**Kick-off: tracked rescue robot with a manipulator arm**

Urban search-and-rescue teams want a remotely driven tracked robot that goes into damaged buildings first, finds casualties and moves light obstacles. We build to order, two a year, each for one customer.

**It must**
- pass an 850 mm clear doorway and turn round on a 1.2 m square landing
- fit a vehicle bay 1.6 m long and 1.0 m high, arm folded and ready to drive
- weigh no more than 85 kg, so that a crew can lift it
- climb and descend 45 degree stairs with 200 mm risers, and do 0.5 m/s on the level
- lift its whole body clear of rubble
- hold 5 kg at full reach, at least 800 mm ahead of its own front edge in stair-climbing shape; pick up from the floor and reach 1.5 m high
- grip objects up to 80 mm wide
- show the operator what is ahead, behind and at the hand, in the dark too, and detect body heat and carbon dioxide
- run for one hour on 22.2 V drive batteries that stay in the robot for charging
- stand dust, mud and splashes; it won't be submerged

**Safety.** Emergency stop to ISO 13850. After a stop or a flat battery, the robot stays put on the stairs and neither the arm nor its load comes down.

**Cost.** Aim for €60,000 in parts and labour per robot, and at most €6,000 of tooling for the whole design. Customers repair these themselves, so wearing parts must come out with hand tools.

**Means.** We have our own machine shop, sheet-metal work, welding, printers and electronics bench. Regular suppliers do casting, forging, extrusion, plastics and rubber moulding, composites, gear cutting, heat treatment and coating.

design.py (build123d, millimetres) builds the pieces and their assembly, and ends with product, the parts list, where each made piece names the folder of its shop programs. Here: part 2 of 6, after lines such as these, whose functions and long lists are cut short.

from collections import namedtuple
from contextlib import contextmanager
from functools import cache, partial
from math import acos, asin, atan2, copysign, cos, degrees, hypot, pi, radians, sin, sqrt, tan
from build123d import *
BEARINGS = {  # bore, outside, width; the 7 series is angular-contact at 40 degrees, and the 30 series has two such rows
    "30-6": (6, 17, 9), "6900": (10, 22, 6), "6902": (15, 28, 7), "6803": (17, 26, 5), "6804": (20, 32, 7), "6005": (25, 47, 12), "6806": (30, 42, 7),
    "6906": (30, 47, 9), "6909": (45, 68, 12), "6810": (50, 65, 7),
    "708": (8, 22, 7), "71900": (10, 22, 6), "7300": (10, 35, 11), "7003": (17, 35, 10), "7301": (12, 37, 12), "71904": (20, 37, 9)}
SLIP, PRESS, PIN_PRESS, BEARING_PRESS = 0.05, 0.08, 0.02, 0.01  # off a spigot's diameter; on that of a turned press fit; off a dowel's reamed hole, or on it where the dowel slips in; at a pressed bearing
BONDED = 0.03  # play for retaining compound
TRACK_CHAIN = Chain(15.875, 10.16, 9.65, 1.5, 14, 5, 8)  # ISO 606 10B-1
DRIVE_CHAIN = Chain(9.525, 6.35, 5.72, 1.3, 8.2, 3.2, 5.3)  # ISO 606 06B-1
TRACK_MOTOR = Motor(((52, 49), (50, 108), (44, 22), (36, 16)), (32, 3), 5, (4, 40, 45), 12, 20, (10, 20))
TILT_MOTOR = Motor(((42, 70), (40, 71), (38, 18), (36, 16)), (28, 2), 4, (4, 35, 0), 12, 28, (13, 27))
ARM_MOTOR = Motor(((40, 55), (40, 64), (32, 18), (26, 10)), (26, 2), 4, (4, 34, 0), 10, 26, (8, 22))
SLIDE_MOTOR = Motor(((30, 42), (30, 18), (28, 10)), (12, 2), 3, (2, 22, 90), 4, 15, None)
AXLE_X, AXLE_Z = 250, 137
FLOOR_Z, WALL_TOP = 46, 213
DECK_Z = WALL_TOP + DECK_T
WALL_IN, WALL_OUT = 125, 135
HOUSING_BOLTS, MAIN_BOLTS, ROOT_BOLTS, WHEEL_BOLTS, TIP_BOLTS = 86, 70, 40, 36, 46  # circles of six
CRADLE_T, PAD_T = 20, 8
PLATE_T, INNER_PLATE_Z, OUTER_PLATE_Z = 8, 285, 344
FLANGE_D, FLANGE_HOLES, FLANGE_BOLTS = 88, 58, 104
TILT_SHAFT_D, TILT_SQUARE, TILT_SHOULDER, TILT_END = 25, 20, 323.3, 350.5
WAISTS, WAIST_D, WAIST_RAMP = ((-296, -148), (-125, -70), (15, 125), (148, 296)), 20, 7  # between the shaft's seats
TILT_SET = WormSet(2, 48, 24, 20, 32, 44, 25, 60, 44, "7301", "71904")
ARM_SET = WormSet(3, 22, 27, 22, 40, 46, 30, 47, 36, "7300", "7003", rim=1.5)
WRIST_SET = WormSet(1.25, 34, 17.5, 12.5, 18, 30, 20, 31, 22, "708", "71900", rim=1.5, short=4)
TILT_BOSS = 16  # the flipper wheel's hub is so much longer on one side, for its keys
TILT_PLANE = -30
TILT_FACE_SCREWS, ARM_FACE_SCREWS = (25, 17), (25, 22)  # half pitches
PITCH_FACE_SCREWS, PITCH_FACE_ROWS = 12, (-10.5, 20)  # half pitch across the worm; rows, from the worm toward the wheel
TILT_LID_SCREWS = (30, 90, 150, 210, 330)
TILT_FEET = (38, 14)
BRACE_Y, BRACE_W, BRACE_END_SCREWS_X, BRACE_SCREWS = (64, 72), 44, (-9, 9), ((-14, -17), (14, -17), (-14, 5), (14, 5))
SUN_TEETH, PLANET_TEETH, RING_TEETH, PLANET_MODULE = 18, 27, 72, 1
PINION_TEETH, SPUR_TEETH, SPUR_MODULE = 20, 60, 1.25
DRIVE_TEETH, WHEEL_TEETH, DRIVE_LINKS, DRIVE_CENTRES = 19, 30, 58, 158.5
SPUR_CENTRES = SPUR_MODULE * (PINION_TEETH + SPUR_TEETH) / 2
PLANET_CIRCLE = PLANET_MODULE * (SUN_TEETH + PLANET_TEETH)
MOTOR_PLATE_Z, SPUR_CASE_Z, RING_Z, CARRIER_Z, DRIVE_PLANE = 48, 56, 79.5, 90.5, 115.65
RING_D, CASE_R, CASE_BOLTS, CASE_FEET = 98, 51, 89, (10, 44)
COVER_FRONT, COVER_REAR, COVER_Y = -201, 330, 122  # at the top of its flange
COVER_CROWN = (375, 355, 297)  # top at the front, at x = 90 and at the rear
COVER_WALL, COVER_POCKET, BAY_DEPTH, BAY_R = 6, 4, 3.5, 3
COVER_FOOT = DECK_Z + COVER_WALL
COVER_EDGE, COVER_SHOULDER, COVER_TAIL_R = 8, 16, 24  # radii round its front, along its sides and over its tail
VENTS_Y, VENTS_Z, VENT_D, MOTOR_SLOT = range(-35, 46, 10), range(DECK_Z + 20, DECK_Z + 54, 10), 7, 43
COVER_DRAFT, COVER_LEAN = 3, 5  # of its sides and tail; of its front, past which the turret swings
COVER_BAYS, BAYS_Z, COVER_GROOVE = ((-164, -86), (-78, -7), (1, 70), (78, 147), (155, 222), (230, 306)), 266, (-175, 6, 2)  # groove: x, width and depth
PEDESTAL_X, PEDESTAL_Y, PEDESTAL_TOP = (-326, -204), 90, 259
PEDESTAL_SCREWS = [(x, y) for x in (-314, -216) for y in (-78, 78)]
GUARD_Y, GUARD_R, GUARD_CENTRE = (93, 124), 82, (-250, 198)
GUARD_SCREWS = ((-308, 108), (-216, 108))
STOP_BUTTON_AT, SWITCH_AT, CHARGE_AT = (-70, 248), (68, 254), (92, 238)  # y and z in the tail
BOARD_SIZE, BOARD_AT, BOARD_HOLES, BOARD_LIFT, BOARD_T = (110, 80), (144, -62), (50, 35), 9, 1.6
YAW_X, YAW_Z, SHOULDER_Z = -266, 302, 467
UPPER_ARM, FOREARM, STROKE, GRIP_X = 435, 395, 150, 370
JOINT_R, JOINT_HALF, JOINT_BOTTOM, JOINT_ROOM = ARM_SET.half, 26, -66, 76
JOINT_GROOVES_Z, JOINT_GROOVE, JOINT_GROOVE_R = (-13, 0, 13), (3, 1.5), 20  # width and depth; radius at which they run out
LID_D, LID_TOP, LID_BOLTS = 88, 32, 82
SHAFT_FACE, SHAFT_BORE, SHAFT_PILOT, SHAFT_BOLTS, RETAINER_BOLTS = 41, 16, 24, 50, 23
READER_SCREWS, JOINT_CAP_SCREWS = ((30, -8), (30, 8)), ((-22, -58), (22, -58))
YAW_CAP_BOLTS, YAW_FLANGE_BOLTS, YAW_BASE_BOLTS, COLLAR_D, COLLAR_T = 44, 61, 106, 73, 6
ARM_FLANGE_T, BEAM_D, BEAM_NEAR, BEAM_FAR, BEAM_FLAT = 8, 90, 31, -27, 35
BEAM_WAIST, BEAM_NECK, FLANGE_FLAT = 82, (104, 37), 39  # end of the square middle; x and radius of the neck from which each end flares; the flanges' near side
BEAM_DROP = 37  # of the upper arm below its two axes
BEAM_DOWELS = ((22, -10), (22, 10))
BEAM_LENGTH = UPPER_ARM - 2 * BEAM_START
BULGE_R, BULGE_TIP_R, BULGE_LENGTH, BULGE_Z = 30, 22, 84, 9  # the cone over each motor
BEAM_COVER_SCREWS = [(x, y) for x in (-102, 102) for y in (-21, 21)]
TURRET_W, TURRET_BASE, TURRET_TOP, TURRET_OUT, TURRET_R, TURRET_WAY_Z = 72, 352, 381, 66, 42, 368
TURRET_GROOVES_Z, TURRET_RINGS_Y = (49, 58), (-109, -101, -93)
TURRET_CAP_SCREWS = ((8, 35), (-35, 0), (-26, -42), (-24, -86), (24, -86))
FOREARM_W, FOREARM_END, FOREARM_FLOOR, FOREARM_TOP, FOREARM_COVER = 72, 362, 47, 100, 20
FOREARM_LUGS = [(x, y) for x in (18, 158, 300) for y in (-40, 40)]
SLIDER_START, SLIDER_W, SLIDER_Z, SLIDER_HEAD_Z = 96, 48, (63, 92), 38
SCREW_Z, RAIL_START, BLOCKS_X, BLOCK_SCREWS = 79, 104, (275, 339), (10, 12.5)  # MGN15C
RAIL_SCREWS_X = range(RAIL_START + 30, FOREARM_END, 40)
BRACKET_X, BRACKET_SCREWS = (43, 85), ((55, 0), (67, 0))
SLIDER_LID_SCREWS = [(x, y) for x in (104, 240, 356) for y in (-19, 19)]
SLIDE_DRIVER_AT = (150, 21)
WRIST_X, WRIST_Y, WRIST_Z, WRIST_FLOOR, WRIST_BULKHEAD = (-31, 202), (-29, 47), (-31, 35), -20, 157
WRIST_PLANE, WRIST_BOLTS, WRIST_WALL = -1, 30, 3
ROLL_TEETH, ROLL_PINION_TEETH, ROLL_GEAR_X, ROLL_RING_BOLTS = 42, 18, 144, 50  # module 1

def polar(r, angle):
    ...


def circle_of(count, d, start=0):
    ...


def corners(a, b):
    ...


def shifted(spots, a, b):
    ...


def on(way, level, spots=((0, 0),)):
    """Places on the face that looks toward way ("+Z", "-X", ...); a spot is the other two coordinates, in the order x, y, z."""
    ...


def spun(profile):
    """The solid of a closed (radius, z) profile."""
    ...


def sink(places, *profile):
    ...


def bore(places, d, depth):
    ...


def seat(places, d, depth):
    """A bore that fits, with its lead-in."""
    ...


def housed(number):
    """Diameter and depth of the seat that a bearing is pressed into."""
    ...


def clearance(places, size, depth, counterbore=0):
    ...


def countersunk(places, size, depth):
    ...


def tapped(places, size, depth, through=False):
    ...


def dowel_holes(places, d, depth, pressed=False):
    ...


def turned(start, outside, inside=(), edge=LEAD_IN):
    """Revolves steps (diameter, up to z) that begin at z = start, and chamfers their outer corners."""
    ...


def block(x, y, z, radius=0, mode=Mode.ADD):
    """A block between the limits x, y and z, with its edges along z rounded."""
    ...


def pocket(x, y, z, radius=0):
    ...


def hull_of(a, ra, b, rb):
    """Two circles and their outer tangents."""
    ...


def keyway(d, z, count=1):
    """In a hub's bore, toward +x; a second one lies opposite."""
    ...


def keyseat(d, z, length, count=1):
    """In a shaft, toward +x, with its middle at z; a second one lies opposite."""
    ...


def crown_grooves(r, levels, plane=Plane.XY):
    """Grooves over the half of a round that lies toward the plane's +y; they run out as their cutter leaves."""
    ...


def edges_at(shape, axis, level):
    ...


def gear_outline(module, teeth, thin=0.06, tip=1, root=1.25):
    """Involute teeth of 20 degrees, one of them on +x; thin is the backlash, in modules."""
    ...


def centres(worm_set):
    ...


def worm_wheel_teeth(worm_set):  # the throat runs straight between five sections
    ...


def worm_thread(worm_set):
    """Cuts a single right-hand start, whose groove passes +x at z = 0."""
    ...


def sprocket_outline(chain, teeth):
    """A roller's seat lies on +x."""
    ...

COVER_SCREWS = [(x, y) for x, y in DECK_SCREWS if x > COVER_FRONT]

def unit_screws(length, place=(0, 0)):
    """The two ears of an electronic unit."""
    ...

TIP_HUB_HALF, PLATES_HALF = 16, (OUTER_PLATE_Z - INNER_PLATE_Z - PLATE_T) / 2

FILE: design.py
def make_tip_hub():
    outside, width = housed("6902")
    face = -TRACK_CHAIN.tooth / 2
    with BuildPart() as hub:
        turned(-TIP_HUB_HALF, ((36, face - 8), (56, face), (36 - SLIP, TIP_HUB_HALF)),
               ((outside, width - TIP_HUB_HALF), (23, TIP_HUB_HALF - width), (outside, TIP_HUB_HALF)))
        tapped(on("+Z", face, circle_of(6, TIP_BOLTS)), 4, 8, through=True)
    return hub.part


FLANGE_TOP, WASHER_D, WASHER_T = OUTER_PLATE_Z + PLATE_T + 2, 26, 4.5


def square_hole():
    """The corners of the hole for the tilt shaft's square."""
    flat, corner = (TILT_SQUARE + BONDED) / 2, 8
    return [tuple(Vector(flat, side * corner).rotate(Axis.Z, 90 * k))[:2] for k in range(4) for side in (-1, 1)]


def make_pivot_flange():
    with BuildPart() as flange:
        turned(TILT_SHOULDER, ((30, 329), (40, OUTER_PLATE_Z - 7), (117, OUTER_PLATE_Z), (FLANGE_D - SLIP, FLANGE_TOP)),
               ((TILT_SQUARE, TILT_END + 0.5), (WASHER_D + 1.5, FLANGE_TOP)))
        with BuildSketch(Plane.XY.offset(TILT_SHOULDER)):
            Polygon(*square_hole(), align=None)
        extrude(amount=FLANGE_TOP - TILT_SHOULDER, mode=Mode.SUBTRACT)
        bore(on("+Z", FLANGE_TOP, circle_of(6, FLANGE_HOLES)), 9, 17)
        tapped(on("+Z", OUTER_PLATE_Z, circle_of(6, FLANGE_BOLTS, 30)), 5, 7, through=True)
    return flange.part


def make_end_washer():
    with BuildPart() as washer:
        turned(0, ((WASHER_D, WASHER_T),))
        countersunk(on("+Z", WASHER_T), 6, WASHER_T)
    return washer.part


TILT_KEY = (TILT_PLANE + TILT_BOSS / 2, 45)  # middle and length


def make_tilt_shaft():
    """At 400 N m, all on one flipper: 255 MPa of shear in a waist (it yields at 430), 240 in a square, 200 on its flats and 190 on the two keys."""
    with BuildPart() as shaft:
        turned(-TILT_END, ((TILT_SHAFT_D, TILT_END),))
        for start, end in WAISTS:
            add(spun([(TILT_SHAFT_D / 2, start), (WAIST_D / 2, start + WAIST_RAMP), (WAIST_D / 2, end - WAIST_RAMP), (TILT_SHAFT_D / 2, end), (TILT_SHAFT_D, end), (TILT_SHAFT_D, start)]), mode=Mode.SUBTRACT)
        keyseat(TILT_SHAFT_D, *TILT_KEY, count=2)
        for side in (-1, 1):
            with BuildSketch(Plane.XY.offset(side * TILT_SHOULDER)):
                Circle(TILT_SHAFT_D)
                Rectangle(TILT_SQUARE, TILT_SQUARE, mode=Mode.SUBTRACT)
            extrude(amount=side * (TILT_END - TILT_SHOULDER), mode=Mode.SUBTRACT)
        tapped(on("+Z", TILT_END) + on("-Z", -TILT_END), 6, 13)
    return shaft.part


# ---------------------------------------------------------------- worm gears: the wheel on z, the worm along x below it, the motor on +x
def worm_wheel(worm_set, keys, boss=0, web=None):
    """Bought throated, with its bore and keyways finished. web: its thickness, and the diameter of the rim's inside."""
    low, high, face = -worm_set.hub / 2, worm_set.hub / 2 + boss, worm_set.face / 2
    with BuildPart() as wheel:
        worm_wheel_teeth(worm_set)
        if web:
            bore(on("+Z", face) + on("-Z", -face), web[1], face - web[0] / 2)
        turned(low, ((worm_set.bore + 4, low + 1), (worm_set.hub_d, high - 1), (worm_set.bore + 4, high)), edge=0)
        seat(on("+Z", high) + on("-Z", low), worm_set.bore, high)
        keyway(worm_set.bore, (low, high), keys)
    return wheel.part


def front_bearing_x(worm_set):
    return 3 + worm_set.short - worm_set.half


def inner_race(number):
    inside, outside, _ = BEARINGS[number]
    return inside + 0.32 * (outside - inside)


def worm_neck(worm_set):
    return worm_set.worm_d - 2.5 * worm_set.module - 0.3


def worm(worm_set, motor, flange_t):
    """Its axis is z; the gearhead's shaft enters at +z."""
    (front, _, front_w), (rear, _, rear_w) = BEARINGS[worm_set.front], BEARINGS[worm_set.rear]
    start, end, half = front_bearing_x(worm_set), worm_set.half, worm_set.thread / 2
    neck, run_out, depth = worm_neck(worm_set), 5 * worm_set.module, motor.reach - flange_t + 2
    abutment = [(1.5 * front, start + front_w + 1)] if neck > inner_race(worm_set.front) else []  # it bears on the inner ring alone
    with BuildPart() as shaft:
        turned(start, ((front, start + front_w), *abutment, (neck, -half), (worm_set.worm_d + 2 * worm_set.module, half), (neck, half + run_out)), edge=0.3)
        worm_thread(worm_set)
        turned(half + 1, ((neck, half + run_out), (rear + 3, end - rear_w), (rear + BEARING_PRESS, end - 0.2)), edge=0.3)
        seat(on("+Z", end - 0.2), motor.shaft, depth)
        keyway(motor.shaft, (end + flange_t - motor.key[1] - 0.5, end))
    return shaft.part


def motor_flange_holes(motor, thickness, opening, screws, size):
    """In a flange whose underside holds the worm's bearing, and whose top carries the gearhead."""
    seat(on("+Z", thickness), motor.pilot[0], motor.pilot[1] + 0.5)
    bore(on("+Z", thickness), opening, thickness)
    clearance(on("-Z", 0, circle_of(*motor.spots)), motor.screw, thickness, motor.screw + 0.2)
    clearance(on("+Z", thickness, screws), size, thickness)


def worm_bore(worm_set, screws, size, depth, ends=("-X", "+X")):
    for way in ends:
        x = int(way[0] + "1") * worm_set.half
        seat(on(way, x, [(-centres(worm_set), 0)]), BEARINGS[worm_set.rear][1], worm_set.half if len(ends) > 1 else worm_set.half - front_bearing_x(worm_set))
        tapped(on(way, x, shifted(screws, -centres(worm_set), 0)), size, depth)


def worm_cap(worm_set, outline, screws, size, thickness):
    """Its spigot, toward -z, sets the worm's bearings."""
    with BuildPart() as cap:
        extrude(outline, amount=thickness)
        outside = BEARINGS[worm_set.front][1]
        turned(-3, ((outside - SLIP, 0),), ((outside - 7, 0),), edge=0)
        clearance(on("+Z", thickness, screws), size, thickness)
    return cap.part


def worm_box_outline(r, low, corner=0):
    """Round over the wheel, square round the worm."""
    with BuildSketch() as outline:
        with BuildLine():
            ThreePointArc((r, 0), (0, r), (-r, 0))
            Polyline((-r, 0), (-r, low), (r, low), (r, 0))
        make_face()
        if corner:
            fillet(outline.vertices().group_by(Axis.Y)[0], corner)
    return outline.sketch


TILT_Z, TILT_ROOM, TILT_LID_T, TILT_FLANGE_T = (-31, 23), 103, 5, 10
TILT_LIP_D = 41  # behind the outer rings of the wheel's bearings
TILT_RELIEF = (30, 1)  # in the motor flange, over the inner ring of the worm's bearing: diameter and depth
TILT_LID_SPOTS = [polar(55.5, a) for a in TILT_LID_SCREWS]


def make_tilt_housing():
    low = FLOOR_Z - AXLE_Z
    with BuildPart() as housing:
        with BuildSketch(Plane.XY.offset(TILT_Z[0])) as outline:
            add(worm_box_outline(TILT_SET.half, low))
            Rectangle(BRACE_W, BRACE_Y[0], align=(Align.CENTER, Align.MIN))
            fillet(outline.vertices().filter_by(lambda v: 1 < v.Y < BRACE_Y[0] - 1), 10.5)
        extrude(outline.sketch, amount=TILT_Z[1] - TILT_Z[0])
        seat(on("+Z", TILT_Z[1]), TILT_ROOM, TILT_Z[1] + TILT_SET.hub / 2)
        seat(on("+Z", -TILT_SET.hub / 2), *housed("6005"))
        bore(on("-Z", TILT_Z[0]), TILT_LIP_D, 5)
        worm_bore(TILT_SET, corners(*TILT_FACE_SCREWS), 4, 11.5)
        tapped(on("+Z", TILT_Z[1], TILT_LID_SPOTS), 4, 8.5)
        tapped(on("-Y", low, corners(*TILT_FEET)), 5, 11.5)
        tapped(on("+Y", BRACE_Y[0], BRACE_SCREWS), 5, 9.5)
        tapped(on("-Z", TILT_Z[0], [(y, x) for x, y in READER_SCREWS]), 3, 6)
    return housing.part


def make_tilt_brace():
    """From wall to wall over a flipper gearbox: with the floor it takes the torque as two forces 155 apart. It lies flat, with y across the hull."""
    thickness = BRACE_Y[1] - BRACE_Y[0]
    with BuildPart() as brace:
        block((-BRACE_W / 2, BRACE_W / 2), (-WALL_IN, WALL_IN), (0, thickness))
        for y in ((-106, -58), (-50, 8), (64, 106)):
            pocket((6 - BRACE_W / 2, BRACE_W / 2 - 6), y, (2, thickness), 7)
        clearance(on("+Z", thickness, [(x, -TILT_PLANE - z) for x, z in BRACE_SCREWS]), 5, thickness)
        for way, y in (("-Y", -WALL_IN), ("+Y", WALL_IN)):
            tapped(on(way, y, [(x, thickness / 2) for x in BRACE_END_SCREWS_X]), 4, 11.5)
    return brace.part


def make_tilt_lid():
    outside, width = housed("6005")
    start, top = TILT_SET.hub / 2 + TILT_BOSS, TILT_Z[1] + TILT_LID_T
    with BuildPart() as lid:
        turned(TILT_Z[1] - 3, ((TILT_ROOM - SLIP, TILT_Z[1]), (2 * TILT_SET.half - 1, top), (57, start + width + 3)),
               ((TILT_ROOM - 8, TILT_Z[1] + 1), (outside + 2, start), (outside, start + width), (TILT_LIP_D, start + width + 3)))
        clearance(on("+Z", top, TILT_LID_SPOTS), 4, TILT_LID_T)
    return lid.part


def make_tilt_wheel():
    return worm_wheel(TILT_SET, 2, TILT_BOSS, web=(6, 82))


def make_tilt_worm():
    return worm(TILT_SET, TILT_MOTOR, TILT_FLANGE_T)


def make_tilt_worm_cap():
    return worm_cap(TILT_SET, RectangleRounded(46, 60, 5), corners(*TILT_FACE_SCREWS[::-1]), 4, 6)


def make_tilt_motor_flange():
    with BuildPart() as flange:
        block((-27, 27), (-30, 30), (0, TILT_FLANGE_T), 5)
        motor_flange_holes(TILT_MOTOR, TILT_FLANGE_T, 24, corners(*TILT_FACE_SCREWS[::-1]), 4)
        bore(on("-Z", 0), *TILT_RELIEF)
    return flange.part


# ---------------------------------------------------------------- track gearbox, about its sun; the motor lies on +x
CASE_TOP, CASE_FOOT_Y, GEAR_FACE = 108, 38, 10
CASE_SPOTS = circle_of(4, CASE_BOLTS, 45)
CASE_DOWELS = ((-45, 0), (SPUR_CENTRES + 21.5, 0))


def spur_case_outline():
    return hull_of((0, 0), CASE_R, (SPUR_CENTRES, 0), 27)


def make_motor_plate():
    thickness = SPUR_CASE_Z - MOTOR_PLATE_Z
    with BuildPart() as plate:
        extrude(Pos(0, 0, MOTOR_PLATE_Z) * spur_case_outline(), amount=thickness)
        seat(on("+Z", SPUR_CASE_Z), *housed("6900"))
        bore(on("+Z", SPUR_CASE_Z), 17, thickness)
        seat(on("-Z", MOTOR_PLATE_Z, [(SPUR_CENTRES, 0)]), TRACK_MOTOR.pilot[0], TRACK_MOTOR.pilot[1] + 0.5)
        bore(on("+Z", SPUR_CASE_Z, [(SPUR_CENTRES, 0)]), 18, thickness)
        countersunk(on("+Z", SPUR_CASE_Z, shifted(circle_of(*TRACK_MOTOR.spots), SPUR_CENTRES, 0)), TRACK_MOTOR.screw, thickness)
        clearance(on("+Z", SPUR_CASE_Z, CASE_SPOTS), 4, thickness)
        dowel_holes(on("+Z", SPUR_CASE_Z, CASE_DOWELS), 4, thickness)
    return plate.part


def make_spur_case():
    rim = RING_Z + 2
    with BuildPart() as case:
        extrude(Pos(0, 0, SPUR_CASE_Z) * spur_case_outline(), amount=rim - SPUR_CASE_Z)
        for x, d in ((0, 79), (SPUR_CENTRES, 32)):
            bore(on("-Z", SPUR_CASE_Z, [(x, 0)]), d, 14)
        seat(on("+Z", rim), RING_D, 2)
        seat(on("+Z", RING_Z), *housed("6902"))
        bore(on("+Z", RING_Z), 23, 10)
        clearance(on("+Z", RING_Z, CASE_SPOTS), 4, RING_Z - SPUR_CASE_Z)
        dowel_holes(on("-Z", SPUR_CASE_Z, CASE_DOWELS), 4, 7, pressed=True)
    return case.part


def make_gear_case():
    rim, floor = CARRIER_Z - 2, CASE_TOP - 2 - BEARINGS["6804"][2]
    with BuildPart() as case:
        with BuildSketch(Plane.XY.offset(rim)):
            Circle(CASE_R)
        extrude(amount=CASE_TOP - rim)
        with BuildSketch(Plane.XY.offset(CASE_TOP)):  # two feet, between which the chain runs
            Circle(CASE_R)
            Rectangle(36, 2 * CASE_R + 2, mode=Mode.INTERSECT)
            Rectangle(40, 2 * CASE_FOOT_Y, mode=Mode.SUBTRACT)
        extrude(amount=WALL_IN - CASE_TOP)
        seat(on("-Z", rim), RING_D, 2)
        bore(on("-Z", rim), 76, floor - rim)
        seat(on("-Z", floor), *housed("6804"))
        bore(on("+Z", CASE_TOP), 27, 3)
        tapped(on("-Z", CARRIER_Z, CASE_SPOTS), 4, 9)
        tapped(on("+Z", WALL_IN, corners(*CASE_FEET)), 4, 11.5)
    return case.part


def ring_gap_outline():
    return gear_outline(PLANET_MODULE, RING_TEETH, thin=-0.1, tip=1.25, root=0.85)


def make_ring_gear():
    with BuildPart() as ring:
        turned(RING_Z, ((RING_D - SLIP, CARRIER_Z),))
        extrude(Pos(0, 0, RING_Z) * ring_gap_outline(), amount=CARRIER_Z - RING_Z, mode=Mode.SUBTRACT)
        clearance(on("+Z", CARRIER_Z, CASE_SPOTS), 4, CARRIER_Z - RING_Z)
    return ring.part


SPUR_HUB, SUN_KEY = (SPUR_CASE_Z, RING_Z - BEARINGS["6902"][2]), (64, 12)  # z from and to; middle and length


def make_sun_shaft():
    with BuildPart() as shaft:
        turned(SPUR_CASE_Z - 6, ((10, SPUR_HUB[0]), (12, SPUR_HUB[1]), (15, RING_Z + 1)))
        extrude(Pos(0, 0, RING_Z) * gear_outline(PLANET_MODULE, SUN_TEETH), amount=GEAR_FACE + 0.5)
        keyseat(12, *SUN_KEY)
    return shaft.part


PLANET_BUSH = (8, 11)


def make_planet():
    with BuildPart() as planet:
        extrude(gear_outline(PLANET_MODULE, PLANET_TEETH), amount=GEAR_FACE)
        seat(on("+Z", GEAR_FACE), PLANET_BUSH[1], GEAR_FACE)
    return planet.part


CARRIER_T, CARRIER_KEY = 7, (116.5, 14)


def make_carrier():
    journal = CASE_TOP - 2
    with BuildPart() as carrier:
        turned(CARRIER_Z, ((60, CARRIER_Z + CARRIER_T), (23, journal - 7), (20, journal), (17 - 0.02, WALL_IN), (15, WALL_IN + 6.8)))
        bore(on("-Z", CARRIER_Z, circle_of(3, PLANET_CIRCLE)), PLANET_BUSH[0] - PIN_PRESS, CARRIER_T)
        keyseat(17, *CARRIER_KEY)
    return carrier.part


def make_spur_wheel():
    with BuildPart() as wheel:
        extrude(Pos(0, 0, SPUR_CASE_Z + 2) * gear_outline(SPUR_MODULE, SPUR_TEETH), amount=GEAR_FACE)
        turned(SPUR_HUB[0], ((14, SPUR_CASE_Z + 0.5), (19, SPUR_HUB[1])), edge=0)
        seat(on("+Z", SPUR_HUB[1]), 12, SPUR_HUB[1] - SPUR_HUB[0])
        keyway(12, SPUR_HUB)
        bore(on("+Z", SPUR_HUB[1], circle_of(6, 45, 30)), 16, 20)
    return wheel.part


def keyed_pinion(module, teeth, face, shaft):
    with BuildPart() as pinion:
        extrude(gear_outline(module, teeth), amount=face)
        seat(on("+Z", face), shaft + BONDED, face)
        keyway(shaft, (0, face))
    return pinion.part


def make_motor_pinion():
    return keyed_pinion(SPUR_MODULE, PINION_TEETH, GEAR_FACE + 1, TRACK_MOTOR.shaft)


def make_drive_sprocket():
    hub = (CASE_TOP - 2, WALL_IN - 0.1)
    with BuildPart() as sprocket:
        extrude(Pos(0, 0, DRIVE_PLANE) * sprocket_outline(DRIVE_CHAIN, DRIVE_TEETH), amount=DRIVE_CHAIN.tooth / 2, both=True)
        turned(hub[0], ((23.5, CASE_TOP + 1), (32, WALL_IN - 1), (19, hub[1])), edge=0)
        seat(on("-Z", hub[0]), 17, hub[1] - hub[0])
        keyway(17, hub)
    return sprocket.part


# ---------------------------------------------------------------- deck
def crown_height(x, inset=0):
    return CROWN.arc_center.Z + sqrt((CROWN.radius - inset) ** 2 - (x - CROWN.arc_center.X) ** 2)


COVER_SIDE, COVER_FAR_SIDE = (Plane((0, side * COVER_Y, COVER_FOOT), x_dir=(-side, 0, 0), z_dir=(0, *polar(1, 90 - side * (90 - COVER_DRAFT)))) for side in (-1, 1))  # on the walls' outsides, with y upward
COVER_TAIL = Plane((COVER_REAR, 0, COVER_FOOT), x_dir=(0, 1, 0), z_dir=(cos(radians(COVER_DRAFT)), 0, sin(radians(COVER_DRAFT))))
COVER_NOSE = Plane((COVER_FRONT, 0, COVER_FOOT), x_dir=(0, 1, 0), z_dir=(-cos(radians(COVER_LEAN)), 0, sin(radians(COVER_LEAN))))
CROWN = Edge.make_three_point_arc(*((x, 0, z) for x, z in zip((COVER_FRONT, 90, COVER_REAR), COVER_CROWN)))

FRONT_OPENINGS = ((-centres(ARM_SET), MOTOR_SLOT, YAW_Z - DECK_Z + MOTOR_SLOT / 2, MOTOR_SLOT / 2), (30, 40, 28, 8))  # y, width, height and corner radius, for the yaw motor and the arm's harness


def on_tail(spots, inset=0):
    """Places on the cover's tail; a spot is y and z."""
    return [COVER_TAIL.location * Pos(y, z - COVER_FOOT, -inset) for y, z in spots]


def under_crown(inset):
    with BuildPart() as drum:
        with BuildSketch(Plane.XZ):
            with Locations((CROWN.arc_center.X, CROWN.arc_center.Z)):
                Circle(CROWN.radius - inset)
        extrude(amount=WALL_OUT, both=True)
    return drum.part


def cover_body(inset, low):
    """The deck cover's solid, so far inside its skin, from z = low up. It grows round a core, which rounds the front's edges."""
    with BuildPart() as body:
        add(under_crown(COVER_EDGE))
        for wall in (COVER_NOSE, COVER_TAIL, COVER_SIDE, COVER_FAR_SIDE):
            split(bisect_by=wall.offset(-COVER_EDGE), keep=Keep.BOTTOM)
        split(bisect_by=Plane.XY.offset(DECK_Z - 10))
        fillet(body.edges().filter_by(Axis.Y).group_by(Axis.Z)[1], COVER_TAIL_R - COVER_EDGE)
        fillet([e for e in body.edges() if abs(e.center().Y) > COVER_Y / 2 and e.center().Z > DECK_Z and e.center().X > 0], COVER_SHOULDER - COVER_EDGE)
        offset(amount=COVER_EDGE - inset)
        split(bisect_by=Plane.XY.offset(low))
    return body.part


COVER_LATTICE = (  # pockets in the near half of the crown; the far half mirrors them
    ((-172, -100), (-48, -100), (-28, -62)), ((-178, -88), (-42, -50), (-42, -14), (-152, -14)),
    ((-14, -100), (88, -100), (88, -62), (6, -62)), ((4, -50), (100, -50), (100, -8), (-28, -8), (-28, -30)),
    ((102, -100), (186, -100), (206, -62), (102, -62)), ((114, -50), (212, -50), (212, -8), (114, -8)),
    ((202, -100), (292, -100), (292, -62), (222, -62)), ((226, -50), (292, -50), (292, -8), (226, -8)))


def cover_lattice():
    with BuildSketch() as lattice:
        for spots in COVER_LATTICE:
            Polygon(*spots, align=None)
        fillet(lattice.vertices(), 3)
        mirror(about=Plane.XZ)
    return lattice.sketch


def bay_outline(x0, x1, depth):
    """On the cover's side, at that depth in the bay, whose walls slope at 45 degrees."""
    low, x0, x1 = BAYS_Z - COVER_FOOT + BAY_DEPTH, x0 + BAY_DEPTH, x1 - BAY_DEPTH
    with BuildSketch() as bay:
        Polygon((x0, low), (x1, low), *((x, max(crown_height(x) - 28 - COVER_FOOT, low + 9)) for x in (x1, x0)), align=None)
        fillet(bay.vertices(), BAY_R)
        if depth < BAY_DEPTH:
            offset(amount=BAY_DEPTH - depth)
    return bay.sketch


GROOVE_ENDS = [(COVER_GROOVE[0], z - COVER_FOOT) for z in (DECK_Z + 24, COVER_CROWN[0] - 24)]
VENTS = [(y, z) for y in VENTS_Y for z in VENTS_Z]


def formed_cover():
    """The shell as it comes off its tool, with the flange trimmed."""
    with BuildPart() as shell:
        add(cover_body(0, DECK_Z + 1))
        block((COVER_FRONT - 1, COVER_REAR + 2), (-WALL_OUT, WALL_OUT), (DECK_Z, COVER_FOOT))
        add(cover_body(COVER_WALL, DECK_Z - 1), mode=Mode.SUBTRACT)
    return shell.part


def make_deck_cover():
    with BuildPart() as reliefs:
        extrude(Pos(0, 0, BAYS_Z) * cover_lattice(), amount=120, dir=(0, 0, 1))
        add(under_crown(COVER_POCKET), mode=Mode.SUBTRACT)
    with BuildPart() as sides:
        for x0, x1 in COVER_BAYS:
            loft([COVER_SIDE.offset(-depth) * bay_outline(x0, x1, depth) for depth in (-1, BAY_DEPTH)], ruled=True)
        with BuildSketch(COVER_SIDE.offset(-COVER_GROOVE[2])):
            SlotCenterPoint((Vector(GROOVE_ENDS[0]) + Vector(GROOVE_ENDS[1])) / 2, GROOVE_ENDS[1], COVER_GROOVE[1])
        extrude(amount=COVER_WALL)
        mirror(about=Plane.XZ)
    with BuildPart() as cover:
        add(formed_cover())
        add([reliefs.part, sides.part], mode=Mode.SUBTRACT)
        clearance(on("+Z", COVER_FOOT, COVER_SCREWS), 4, COVER_WALL)
        with BuildSketch(Plane.YZ.offset(COVER_FRONT - 3)):
            for y, width, height, corner in FRONT_OPENINGS:
                with Locations((y, DECK_Z)):
                    RectangleRounded(width, 2 * height, corner) if corner < width / 2 else SlotOverall(2 * height, width, rotation=90)
        extrude(amount=20, mode=Mode.SUBTRACT)
        bore(on_tail((STOP_BUTTON_AT, SWITCH_AT, CHARGE_AT)), 16.2, COVER_WALL)
        bore(on_tail(VENTS), VENT_D, COVER_WALL)
    return cover.part


def make_motor_seal():
    """It stands on the deck and closes the cover's slot under the yaw motor; x runs across the hull."""
    half, height = MOTOR_SLOT / 2, YAW_Z - DECK_Z
    with BuildPart() as seal:
        with BuildSketch():
            Rectangle(2 * half, height - 6, align=(Align.CENTER, Align.MIN))
            with Locations((0, height)):
                Circle(ARM_MOTOR.steps[0][0] / 2, mode=Mode.SUBTRACT)
        extrude(amount=PAD_T)
    return seal.part


def make_vent_filter():
    with BuildPart() as mat:
        block((VENTS_Y[0] - 8, VENTS_Y[-1] + 8), (VENTS_Z[0] - 8, VENTS_Z[-1] + 8), (-PAD_T, 0), 3)
    return mat.part


def make_pedestal():
    x0, x1 = PEDESTAL_X
    with BuildPart() as pedestal:
        block(PEDESTAL_X, (-PEDESTAL_Y, PEDESTAL_Y), (DECK_Z, PEDESTAL_TOP), 7)
        fillet(edges_at(pedestal.part, 2, PEDESTAL_TOP), 5)
        pocket((x0 + 6, x1 - 6), (-66, 66), (DECK_Z, PEDESTAL_TOP - 8), 10)
        pocket((x0 + 26, x1 - 26), (-PEDESTAL_Y + 6, PEDESTAL_Y + 1), (DECK_Z, DECK_Z + 20), 10)
        pocket((x0 + 26, x1 - 26), (-PEDESTAL_Y + 6, PEDESTAL_Y - 6), (DECK_Z, PEDESTAL_TOP - 8), 10)
        pocket((x1 - 20, x1 + 10), (12, 48), (DECK_Z, DECK_Z + 26), 9)
        bore(on("+Z", PEDESTAL_TOP, [(YAW_X, 0)]), 70, 8)
        clearance(on("+Z", PEDESTAL_TOP, shifted(circle_of(6, YAW_BASE_BOLTS, 30), YAW_X, 0)), 5, 8)
        tapped(on("-Z", DECK_Z, PEDESTAL_SCREWS), 6, 14)
    return pedestal.part


def make_cable_guard():
    (y0, y1), end = GUARD_Y, PEDESTAL_X[1] - 2
    with BuildPart() as guard:
        with BuildSketch(Plane.XZ.offset(-y1)):
            with Locations(GUARD_CENTRE):
                Circle(GUARD_R)
            with Locations((end, DECK_Z)):
                Rectangle(200, 100, align=(Align.MAX, Align.MIN), mode=Mode.INTERSECT)
        extrude(amount=y1 - y0)
        chamfer(edges_at(guard.part, 1, y0).filter_by(GeomType.CIRCLE), 2)
        pocket((-298, -226), (y0 - 10, y1 - 3), (DECK_Z, DECK_Z + 30), 7)
        tapped(on("-Z", DECK_Z, GUARD_SCREWS), 4, 10)
    return guard.part


def make_main_board():
    with BuildPart() as board:
        block(*((-size / 2, size / 2) for size in BOARD_SIZE), (0, BOARD_T))
        bore(on("+Z", BOARD_T, corners(*BOARD_HOLES)), 3.2, BOARD_T)
    return board.part


# ---------------------------------------------------------------- yaw, shoulder and elbow share their insides
LID_SPOTS = circle_of(6, LID_BOLTS)
WORM_DROP = centres(ARM_SET) - BEAM_DROP  # worms and motors lie so far below the upper arm's middle
BEAM_SPOTS = shifted(corners(*ARM_FACE_SCREWS[::-1]), 0, WORM_DROP)  # seen along a worm
SHAFT_DOWELS = circle_of(2, SHAFT_BOLTS)
YAW_DOWELS = circle_of(2, 83.5, 30)  # they take the yaw's torque from its housing to its base
YAW_BASE_DOWELS = [(-x, y) for x, y in YAW_DOWELS]  # the base lies turned over
ARM_BEARING_Z = ARM_SET.hub / 2
ARM_SHOULDER = ARM_BEARING_Z + BEARINGS["6906"][2]


def wheel_room():
    seat(on("+Z", JOINT_HALF) + on("-Z", -JOINT_HALF), JOINT_ROOM, JOINT_HALF)
    tapped(on("+Z", JOINT_HALF, LID_SPOTS) + on("-Z", -JOINT_HALF, LID_SPOTS), 3, 7)


def make_joint_housing():
    with BuildPart() as housing:
        extrude(worm_box_outline(JOINT_R, JOINT_BOTTOM), amount=JOINT_HALF, both=True)
        crown_grooves(JOINT_R, JOINT_GROOVES_Z)
        wheel_room()
        worm_bore(ARM_SET, [(y, x) for x, y in BEAM_SPOTS], 4, 7.6)
        dowel_holes(on("+X", JOINT_R, shifted(BEAM_DOWELS, -BEAM_DROP, 0)), 4, 7)
        tapped(on("+Z", JOINT_HALF, JOINT_CAP_SCREWS) + on("-Z", -JOINT_HALF, JOINT_CAP_SCREWS), 3, 7)
    return housing.part


YAW_CAP_SPOTS, YAW_FLANGE_SPOTS = circle_of(4, YAW_CAP_BOLTS, 45), circle_of(4, YAW_FLANGE_BOLTS, 45)


def make_yaw_housing():
    reach = centres(ARM_SET) + JOINT_HALF
    with BuildPart() as housing:
        extrude(worm_box_outline(JOINT_R, -centres(ARM_SET)), amount=JOINT_HALF, both=True)
        with BuildSketch(Plane.YZ):
            with Locations((JOINT_HALF - reach, 0)):
                Circle(JOINT_HALF)
        extrude(amount=JOINT_R, both=True)
        crown_grooves(JOINT_R, JOINT_GROOVES_Z)
        wheel_room()
        worm_bore(ARM_SET, YAW_CAP_SPOTS, 3, 8)
        dowel_holes(on("-Z", -JOINT_HALF, YAW_DOWELS), 5, 11)
    return housing.part


def lid_holes():
    clearance(on("+Z", LID_TOP, LID_SPOTS), 3, LID_TOP - JOINT_HALF)
    tapped(on("+Z", LID_TOP, READER_SCREWS), 3, 6)


LID_BORE = ((housed("6906")[0], ARM_SHOULDER), (41, LID_TOP))


def make_joint_lid():
    with BuildPart() as lid:
        turned(ARM_BEARING_Z, ((JOINT_ROOM - SLIP, JOINT_HALF), (LID_D, LID_TOP)), LID_BORE)
        lid_holes()
    return lid.part


def make_yaw_base():
    """The yaw housing's lower lid, with a foot. +z points down."""
    foot = YAW_Z - PEDESTAL_TOP
    with BuildPart() as base:
        turned(ARM_BEARING_Z, ((JOINT_ROOM - SLIP, JOINT_HALF), (2 * JOINT_R - 1, foot - 6), (118, foot)), (*LID_BORE, (LID_D + 1, foot)))
        lid_holes()
        dowel_holes(on("+Z", LID_TOP, YAW_BASE_DOWELS), 5, LID_TOP - JOINT_HALF, pressed=True)
        tapped(on("+Z", foot, circle_of(6, YAW_BASE_BOLTS, 30)), 5, 6, through=True)
    return base.part


ARM_KEY = 36


def make_joint_shaft():
    start = 0.2 - ARM_SHOULDER
    with BuildPart() as shaft:
        turned(start, ((ARM_SET.bore, ARM_SHOULDER), (35, SHAFT_FACE - 7), (64, SHAFT_FACE), (SHAFT_PILOT - SLIP, SHAFT_FACE + 3)), ((SHAFT_BORE, SHAFT_FACE + 3),))
        keyseat(ARM_SET.bore, 0, ARM_KEY, count=2)
        dowel_holes(on("+Z", SHAFT_FACE, SHAFT_DOWELS), 6, 7, pressed=True)
        tapped(on("+Z", SHAFT_FACE, circle_of(6, SHAFT_BOLTS, 30)), 5, 7, through=True)
        tapped(on("-Z", start, circle_of(3, RETAINER_BOLTS, 60)), 3, 7)
    return shaft.part


RETAINER_D, RETAINER_T = 35, 6


def make_shaft_retainer():
    with BuildPart() as retainer:
        turned(0, ((RETAINER_D, RETAINER_T),), ((SHAFT_BORE, RETAINER_T),))
        clearance(on("+Z", RETAINER_T, circle_of(3, RETAINER_BOLTS, 60)), 3, RETAINER_T)
    return retainer.part


def make_joint_wheel():
    return worm_wheel(ARM_SET, 2)


def make_joint_worm():
    return worm(ARM_SET, ARM_MOTOR, ARM_FLANGE_T)


WORM_CAP_T = 4


def make_joint_worm_cap():
    return worm_cap(ARM_SET, Pos(0, WORM_DROP) * RectangleRounded(2 * JOINT_HALF, -2 * (JOINT_BOTTOM + BEAM_DROP), 3), BEAM_SPOTS, 4, WORM_CAP_T)


def make_yaw_worm_cap():
    return worm_cap(ARM_SET, hull_of((0, 0), JOINT_HALF, (19, 30), 6), YAW_CAP_SPOTS, 3, WORM_CAP_T)


def make_yaw_collar():
    with BuildPart() as collar:
        turned(0, ((COLLAR_D, COLLAR_T),), ((24, COLLAR_T),))
        countersunk(on("+Z", COLLAR_T, YAW_CAP_SPOTS), 3, COLLAR_T)
        tapped(on("+Z", COLLAR_T, YAW_FLANGE_SPOTS), 4, COLLAR_T, through=True)
    return collar.part


def make_yaw_motor_flange():
    with BuildPart() as flange:
        turned(0, ((COLLAR_D, ARM_FLANGE_T),))
        motor_flange_holes(ARM_MOTOR, ARM_FLANGE_T, 24, YAW_FLANGE_SPOTS, 4)
    return flange.part


FLANGE_DOWELS = [(z, y + WORM_DROP) for y, z in BEAM_DOWELS]


def make_arm_motor_flange():
    with BuildPart() as flange:
        with BuildSketch():
            with Locations((0, WORM_DROP)):
                Circle(BEAM_D / 2)
                Rectangle(-2 * BEAM_FAR, BEAM_D + 2, mode=Mode.INTERSECT)
        extrude(amount=ARM_FLANGE_T)
        motor_flange_holes(ARM_MOTOR, ARM_FLANGE_T, 24, BEAM_SPOTS, 4)
        dowel_holes(on("+Z", ARM_FLANGE_T, FLANGE_DOWELS), 4, ARM_FLANGE_T, pressed=True)
    return flange.part


# ---------------------------------------------------------------- turret: its origin is the shoulder, y is up, z toward the near side
TURRET_Y = (YAW_Z + SHAFT_FACE - SHOULDER_Z, TURRET_BASE - SHOULDER_Z, TURRET_TOP - SHOULDER_Z)  # neck's end, hub's underside and top
TURRET_HUB = Plane((0, 0, 0), x_dir=(1, 0, 0), z_dir=(0, 1, 0))  # its y points to the hub's round side


def keyhole(r, half_width, low, corner):
    with BuildSketch() as outline:
        Circle(r)
        Rectangle(2 * half_width, -low, align=(Align.CENTER, Align.MAX))
        fillet(outline.vertices().filter_by(lambda v: abs(abs(v.X) - half_width) < 1e-3), corner)
    return outline.sketch


def make_turret():
    neck, low, top = TURRET_Y
    r = TURRET_W / 2
    with BuildPart() as turret:
        with BuildSketch(Plane.YZ) as side:
            Polygon((low, -r), (top, -r), (top, SHAFT_FACE), (TURRET_R, SHAFT_FACE), (TURRET_R, TURRET_OUT), (low, TURRET_OUT), align=None)
            fillet(side.vertices().filter_by(lambda v: (v.X, v.Y) == (top, SHAFT_FACE)), 11)
            fillet(side.vertices().filter_by(lambda v: (v.X, v.Y) == (low, TURRET_OUT)), 22)
        extrude(amount=TURRET_R, both=True)
        with BuildSketch(Plane.XY.offset(-r)) as front:
            Circle(TURRET_R)
            Rectangle(TURRET_W, -low, align=(Align.CENTER, Align.MAX))
            fillet(front.vertices().filter_by(lambda v: low < v.Y < -1), 30)
        extrude(amount=r + TURRET_OUT, mode=Mode.INTERSECT)
        with BuildSketch(Plane.XZ.offset(-top)):
            Rectangle(TURRET_W, r, align=(Align.CENTER, Align.MAX))
            Circle(r, mode=Mode.SUBTRACT)
        extrude(amount=top - low, mode=Mode.SUBTRACT)
        with BuildSketch(Plane.XZ.offset(-low)):
            Circle(32)
        extrude(amount=low - neck)
        crown_grooves(TURRET_R, TURRET_GROOVES_Z)
        crown_grooves(r, TURRET_RINGS_Y, TURRET_HUB)
        dowel_holes(on("-Y", neck, circle_of(2, SHAFT_BOLTS, -30)) + on("-Z", SHAFT_FACE, circle_of(2, SHAFT_BOLTS, 30)), 6, 6.5)
        seat(on("-Y", neck), SHAFT_PILOT, TURRET_WAY_Z - SHOULDER_Z + 9 - neck)
        countersunk(on("+Y", top, circle_of(6, SHAFT_BOLTS)), 5, top - neck)
        seat(on("-Z", SHAFT_FACE), SHAFT_PILOT, TURRET_OUT - SHAFT_FACE)
        clearance(on("+Z", TURRET_OUT, circle_of(6, SHAFT_BOLTS)), 5, TURRET_OUT - SHAFT_FACE, 12)
        bore(on("+Z", TURRET_OUT, [(0, TURRET_WAY_Z - SHOULDER_Z)]), 14, TURRET_OUT)  # the harness
        pocket((-7, 7), (TURRET_WAY_Z - SHOULDER_Z - 7, 0), (TURRET_OUT - 14, TURRET_OUT), 6)
        tapped(on("+Z", TURRET_OUT, TURRET_CAP_SCREWS), 3, 8)
    return turret.part


CAP_SWEEP = ((0, -112), (72, -112), (75.5, -99), (86, -84), (120, -60), (120, 50), (0, 50))  # about the yaw axis: the cap tapers toward its foot


def make_turret_cap():
    plate, crown = 13, 37
    with BuildPart() as cap:
        extrude(keyhole(40, 31, -110, 16), amount=plate)
        fillet(edges_at(cap.part, 2, plate), 6)
        with BuildSketch(Plane.XY.offset(plate)):
            Circle(31)
        extrude(amount=crown - plate)
        fillet(edges_at(cap.part, 2, crown), 6)
        add(Pos(0, 0, -TURRET_OUT) * Rot(-90, 0, 0) * spun(CAP_SWEEP), mode=Mode.INTERSECT)
        bore(on("-Z", 0), 56, crown - 4)
        pocket((-17, 17), (-82, 0), (0, plate - 3), 8)
        pocket((-9, 9), (-106, 0), (0, 6), 4)
        sink(on("+Z", crown, TURRET_CAP_SCREWS), (3.25, 0), (3.25, crown - 7), (1.7, crown - 7), (1.7, crown))
    return cap.part


JOINT_CAP_H = 33


def joint_cap(side):
    """It covers the shaft's far end and the encoder; the harness leaves toward side x."""
    with BuildPart() as cap:
        extrude(worm_box_outline(JOINT_R, JOINT_BOTTOM, 8), amount=JOINT_CAP_H)
        fillet(edges_at(cap.part, 2, JOINT_CAP_H), 7)
        extrude(worm_box_outline(JOINT_R - 2.5, -51, 5), amount=JOINT_CAP_H - 4, mode=Mode.SUBTRACT)
        pocket(sorted((0, side * JOINT_R)), (-48, -24), (0, 17))
        clearance(on("+Z", JOINT_CAP_H, JOINT_CAP_SCREWS), 3, JOINT_CAP_H, JOINT_CAP_H - 10)
    return cap.part


def make_shoulder_cap():
    return joint_cap(-1)


def make_elbow_cap():
    return joint_cap(1)


# ---------------------------------------------------------------- upper arm: x along the motors, from its middle
BEAM_END, BEAM_FLANGE, BEAM_WINDOW = BEAM_LENGTH / 2, 9, 90
BEAM_BORE, BEAM_BORE_DEPTH, BEAM_SEAT = 40.5, 120, 10.5  # for each motor, as far as its brake; from each end to its screws' heads
FLUTE_R, FLUTE_FLOOR, FLUTE_POCKET, FLUTE_RUN = 5, 18.3, 36, (28, 96, 13.5)  # run: from, to and rise, behind each screw's head
BEAM_PAD, ARM_DRIVER_SCREWS = 14, ((0, -17), (0, 17))
BEAM_GROOVES_Z, BEAM_GROOVE = (-10, 0, 10), ((108, 150), 5, 33)  # in the top and the underside of each flare: x from and to, width, and y of the floor


def beam_profile():
    """The turned shape, as (radius, x): a round middle, and at each end a neck and a cone out to the flange."""
    half = [(BEAM_D / 2, BEAM_WAIST), BEAM_NECK[::-1], (BEAM_D / 2, BEAM_END - BEAM_FLANGE), (BEAM_D / 2, BEAM_END), (0, BEAM_END)]
    return [(r, -x) for r, x in half[::-1]] + half


def beam_flutes():
    """The line of each flute that runs out from a screw's pocket on the near side."""
    (start, end, rise), x, z = FLUTE_RUN, BEAM_END - BEAM_FLANGE, FLUTE_FLOOR + FLUTE_R
    return [((i * (x - start), y, z), (i * (x - end), y, z + rise)) for i, y in corners(1, ARM_FACE_SCREWS[0])]


def make_upper_arm():
    inner = BEAM_END - BEAM_FLANGE
    with BuildPart() as beam:
        add(spun(beam_profile()).rotate(Axis.Y, 90))
        for z in ((-BEAM_D, BEAM_FAR), (FLANGE_FLAT, BEAM_D)):
            pocket((-BEAM_END, BEAM_END), (-BEAM_D, BEAM_D), z)
        pocket((-inner, inner), (-BEAM_D, BEAM_D), (BEAM_NEAR, BEAM_D))
        (start, end), width, floor = BEAM_GROOVE
        for side in (-1, 1):
            pocket((-BEAM_NECK[0], BEAM_NECK[0]), sorted((side * BEAM_FLAT, side * BEAM_D)), (-BEAM_D, BEAM_D))
            cone = Solid.make_cone(BULGE_R - 0.5, BULGE_TIP_R - 0.5, BULGE_LENGTH, Plane((side * inner, 0, BULGE_Z), z_dir=(-side, 0, 0)))
            add(split(cone, Plane.XY.offset(BEAM_NEAR - 1), mode=Mode.PRIVATE))
            with BuildSketch(Plane.XZ.offset(side * floor)):
                with Locations(*((way * (start + end) / 2, z) for way in (-1, 1) for z in BEAM_GROOVES_Z)):
                    SlotOverall(end - start, width)
            extrude(amount=side * BEAM_D / 2, mode=Mode.SUBTRACT)
        with BuildSketch(Plane.XY.offset(BEAM_NEAR)) as panel:
            Rectangle(176, 39)
            with Locations((-97, 0), (97, 0)):
                Circle(27, mode=Mode.SUBTRACT)
            fillet(panel.vertices(), 2.2)
        extrude(amount=-1.5, mode=Mode.SUBTRACT)
        for a, b in beam_flutes():
            run, end = Vector(b) - Vector(a), a[0] / abs(a[0])
            with BuildSketch(Plane(a, x_dir=(0, 1, 0), z_dir=run)):
                with Locations((0, -10 * end)):
                    SlotCenterToCenter(20, 2 * FLUTE_R, rotation=90)
            extrude(amount=run.length, mode=Mode.SUBTRACT)
            for z in ((FLUTE_FLOOR, BEAM_D), (-BEAM_D, -FLUTE_FLOOR)):
                pocket(sorted((end * (BEAM_END - BEAM_SEAT), end * (inner - FLUTE_POCKET))), (a[1] - FLUTE_R - 0.2, a[1] + FLUTE_R + 0.2), z, 2.6)
        for way, x in (("-X", -BEAM_END), ("+X", BEAM_END)):
            bore(on(way, x, [(-WORM_DROP, 0)]), BEAM_BORE, BEAM_BORE_DEPTH)
            dowel_holes(on(way, x, BEAM_DOWELS), 4, 7)
            clearance(on(way, x, corners(*ARM_FACE_SCREWS)), 4, BEAM_SEAT)
        pocket((-BEAM_WINDOW, BEAM_WINDOW), (-27, 22.5), (BEAM_FAR, BEAM_PAD), 7)
        for side in (-1, 1):
            pocket(sorted((side * 22, side * BEAM_WINDOW)), (-27, 22.5), (BEAM_PAD, 24), 7)
        tapped(on("-Z", BEAM_PAD, ARM_DRIVER_SCREWS), 3, 8)
        tapped(on("-Z", BEAM_FAR, BEAM_COVER_SCREWS), 3, 7)
    return beam.part


def crowned(rows, wall=0):
    """A cover's solid over z = 0, lofted through rows (x, half width, height, edge radius)."""
    with BuildPart() as body:
        for x, half, height, r in rows:
            with BuildSketch(Plane.YZ.offset(x)):
                RectangleRounded(2 * (half - wall), 2 * (height - wall), r - wall)
        loft()
        split(bisect_by=Plane.XY)
    return body.part


BEAM_COVER_HALF, BEAM_COVER_EDGE, BEAM_BOSS = 30, 7, 36
BEAM_COVER = tuple((x * (BEAM_END + 7.5), BEAM_COVER_HALF, height, BEAM_COVER_EDGE) for x, height in ((-1, 21), (-0.5, 41), (0, 48), (0.5, 41), (1, 21)))
BEAM_COVER_RIBS = ((-76, 42.4), (-14, 47.8), (48, 45.7))  # x, and the crown there


def make_upper_arm_cover():
    with BuildPart() as cover:
        add(crowned(BEAM_COVER))
        for x, height in BEAM_COVER_RIBS:
            add(crowned([(x + dx, BEAM_COVER_HALF + rise, height + rise, BEAM_COVER_EDGE + rise) for dx, rise in ((-9, -1.5), (0, 5), (9, -1.5))]))
        add(crowned(BEAM_COVER, 2.5), mode=Mode.SUBTRACT)
        with BuildSketch():
            with Locations(*BEAM_COVER_SCREWS):
                Circle(5)
        extrude(amount=BEAM_BOSS)
        clearance(on("+Z", 46, BEAM_COVER_SCREWS), 3, 46, 40)
    return cover.part


# ---------------------------------------------------------------- forearm: x from the elbow toward the wrist, z toward the near side
def forearm_outline(inset=0, end=FOREARM_END):
    r = FOREARM_W / 2 - inset
    with BuildSketch() as outline:
        with BuildLine():
            ThreePointArc((0, r), (-r, 0), (0, -r))
            Polyline((0, -r), (end, -r), (end, r), (0, r))
        make_face()
    return outline.sketch


def forearm_lugs(z):
    with BuildSketch(Plane.XY.offset(z)) as lugs:
        for x, y in FOREARM_LUGS:
            with Locations((x, 0.93 * y)):
                SlotCenterToCenter(0.14 * abs(y), 9, rotation=90)
        add(forearm_outline(1), mode=Mode.SUBTRACT)
    return lugs.sketch


BLOCK_SPOTS = [spot for x in BLOCKS_X for spot in shifted(corners(*BLOCK_SCREWS), x, 0)]


def make_forearm():
    with BuildPart() as forearm:
        extrude(Pos(0, 0, SHAFT_FACE) * forearm_outline(), amount=FOREARM_TOP - SHAFT_FACE)
        chamfer(edges_at(forearm.part, 2, SHAFT_FACE), 2)
        extrude(forearm_lugs(FOREARM_TOP), amount=-9)
        extrude(Pos(0, 0, FOREARM_FLOOR) * forearm_outline(4), amount=FOREARM_TOP - FOREARM_FLOOR, mode=Mode.SUBTRACT)
        pocket((96, 244), (-24, 6), (FOREARM_FLOOR - 3, FOREARM_FLOOR), 9)
        seat(on("-Z", SHAFT_FACE), SHAFT_PILOT, 6)
        clearance(on("+Z", FOREARM_FLOOR, circle_of(6, SHAFT_BOLTS, 30)), 5, 6)
        dowel_holes(on("+Z", FOREARM_FLOOR, SHAFT_DOWELS), 6, 6)
        countersunk(on("-Z", SHAFT_FACE, BLOCK_SPOTS), 3, 6)
        countersunk(on("-Z", SHAFT_FACE, BRACKET_SCREWS), 4, 6)
        tapped(on("+Z", FOREARM_FLOOR, unit_screws(32, SLIDE_DRIVER_AT)), 3, 6, through=True)
        tapped(on("+Z", FOREARM_TOP, FOREARM_LUGS), 3, 9, through=True)
    return forearm.part


def forearm_cover_body(wall):
    top = FOREARM_COVER - wall
    with BuildPart() as body:
        extrude(forearm_outline(wall, FOREARM_END - wall), amount=top)
        with BuildSketch(Plane.XZ):  # the nose sweeps down to the slider
            with BuildLine():
                ThreePointArc((FOREARM_END - 90, top), (FOREARM_END - 45, top - 2.6), (FOREARM_END + 2, top - 11))
                Polyline((FOREARM_END + 2, top - 11), (FOREARM_END + 2, top + 1), (FOREARM_END - 90, top + 1), (FOREARM_END - 90, top))
            make_face()
        extrude(amount=FOREARM_W, both=True, mode=Mode.SUBTRACT)
        fillet([e for e in body.edges() if min((e @ 0).Z, (e @ 1).Z) > 1 and e.center().X < FOREARM_END - 10 and abs((e @ 0).X - (e @ 1).X) + (e.center().X < 0) > 0.5], 6.5 - wall)
    return body.part


PRINT_TURN = 45  # the forearm's cover is drawn across the printer's bed


def make_forearm_cover():
    with BuildPart() as straight:
        add(forearm_cover_body(0))
        extrude(forearm_lugs(0), amount=4)
        add(forearm_cover_body(4), mode=Mode.SUBTRACT)
        for y, start, end, width in ((0, 28, 150, 17), (-21, 16, 112, 11), (21, 16, 112, 11)):  # flutes that run out toward the wrist
            with BuildSketch(Plane((start, y, FOREARM_COVER - 2.4)).rotated((0, -degrees(2.6 / (end - start)), 0))):
                add(hull_of((0, 0), width / 2, (end - start, 0), 2))
            extrude(amount=5, mode=Mode.SUBTRACT)
        bore(on("+Z", 4, FOREARM_LUGS), 3.6, 4)  # ISO 273 coarse, for the print's scatter
    with BuildPart() as cover:
        add(straight.part.rotate(Axis.Z, PRINT_TURN))
    return cover.part


SLIDER_WALL, SLIDER_LID_T = 16, 2
PITCH_DOWELS = circle_of(2, WRIST_BOLTS, 90)
NUT_SCREWS = ((-10.5, SCREW_Z), (10.5, SCREW_Z))


def make_slider():
    half, (low, top), head = SLIDER_W / 2, SLIDER_Z, FOREARM_END
    with BuildPart() as slider:
        block((SLIDER_START, FOREARM), (-half, half), SLIDER_Z)
        block((head, FOREARM), (-half, half), (SLIDER_HEAD_Z, top))
        with BuildSketch(Plane.XY.offset(SLIDER_HEAD_Z)):
            with Locations((FOREARM, 0)):
                Circle(half)
        extrude(amount=top - SLIDER_HEAD_Z)
        block((SLIDER_START, RAIL_START), (-8, 8), (low - 8, low))  # the stop that meets the rear block
        pocket((SLIDER_START + SLIDER_WALL, FOREARM), (-14.5, 14.5), (low + 6, top), 7)
        seat(on("+Z", top, [(FOREARM, 0)]), 41, top - SLIDER_HEAD_Z - 8)
        seat(on("-Z", SLIDER_HEAD_Z, [(FOREARM, 0)]), 16, 8)
        clearance(on("-Z", SLIDER_HEAD_Z, shifted(circle_of(4, WRIST_BOLTS, 45), FOREARM, 0)), 4, 8)
        dowel_holes(on("-Z", SLIDER_HEAD_Z, shifted(PITCH_DOWELS, FOREARM, 0)), 4, 8)
        seat(on("-X", SLIDER_START, [(0, SCREW_Z)]), 14, SLIDER_WALL + 4)
        tapped(on("-X", SLIDER_START, NUT_SCREWS), 3, 7)
        tapped(on("-Z", low, [(x, 0) for x in RAIL_SCREWS_X]), 3, 6, through=True)
        tapped(on("+Z", top, SLIDER_LID_SCREWS), 3, 7)
    return slider.part


def make_slider_lid():
    with BuildPart() as lid:
        with BuildSketch():
            with Locations((SLIDER_START, 0)):
                Rectangle(FOREARM - SLIDER_START, SLIDER_W, align=(Align.MIN, Align.CENTER))
            with Locations((FOREARM, 0)):
                Circle(SLIDER_W / 2 + 0.2, mode=Mode.SUBTRACT)
                Rectangle(24, SLIDER_W, mode=Mode.SUBTRACT)
            with Locations((SLIDER_START + 44, -8)):  # the harness comes in
                SlotOverall(40, 10, mode=Mode.SUBTRACT)
        extrude(amount=SLIDER_LID_T)
        clearance(on("+Z", SLIDER_LID_T, SLIDER_LID_SCREWS), 3, SLIDER_LID_T)
    return lid.part


def make_pivot_cap():
    with BuildPart() as cap:
        turned(-6, ((41 + PRESS, 0), (SLIDER_W, 3)), ((37, 0), (0, 3)))
    return cap.part


BRACKET_SLOT, KEEPER_T = (48, 73), 3
BRACKET_KEEPERS = ((0, SCREW_Z - 12), (0, SCREW_Z + 12))
SLIDE_MOTOR_SPOTS = shifted(circle_of(2, SLIDE_MOTOR.spots[1]), 0, SCREW_Z)


def make_slide_bracket():
    with BuildPart() as bracket:
        block(BRACKET_X, (-15, 15), (FOREARM_FLOOR, SCREW_Z + 17))
        pocket(BRACKET_SLOT, (-15, 15), (SCREW_Z - 17, SCREW_Z + 17))
        seat(on("+X", BRACKET_X[1], [(0, SCREW_Z)]), *BEARINGS["30-6"][1:])
        bore(on("+X", BRACKET_X[1], [(0, SCREW_Z)]), 12.5, 12)
        seat(on("-X", BRACKET_X[0], [(0, SCREW_Z)]), SLIDE_MOTOR.pilot[0], 5)
        clearance(on("-X", BRACKET_X[0], SLIDE_MOTOR_SPOTS), 3, BRACKET_X[1] - BRACKET_X[0])
        tapped(on("+X", BRACKET_X[1], BRACKET_KEEPERS), 3, 7)
        tapped(on("-Z", FOREARM_FLOOR, BRACKET_SCREWS), 4, 10)
    return bracket.part

def make_bearing_keeper():
    """It laps the outer ring of the ball screw's bearing by 2 mm all round."""
    with BuildPart() as keeper:
        block((-17, 17), (-12, 12), (0, KEEPER_T), 3)
        bore(on("+Z", KEEPER_T), BEARINGS["30-6"][1] - 4, KEEPER_T)
        countersunk(on("+Z", KEEPER_T, [(z - SCREW_Z, y) for y, z in BRACKET_KEEPERS]), 3, KEEPER_T)
    return keeper.part


# ---------------------------------------------------------------- wrist: x from its pivot toward the fingers, y up, z toward the far side
KEY_WAYS = [(centres(WRIST_SET) - PITCH_FACE_ROWS[0], WRIST_PLANE + side * PITCH_FACE_SCREWS) for side in (-1, 1)]
ROLL_RING_SPOTS = circle_of(4, ROLL_RING_BOLTS, 45)
ROLL_BEARINGS_X = (WRIST_BULKHEAD + 3, WRIST_X[1] - BEARINGS["6806"][2])
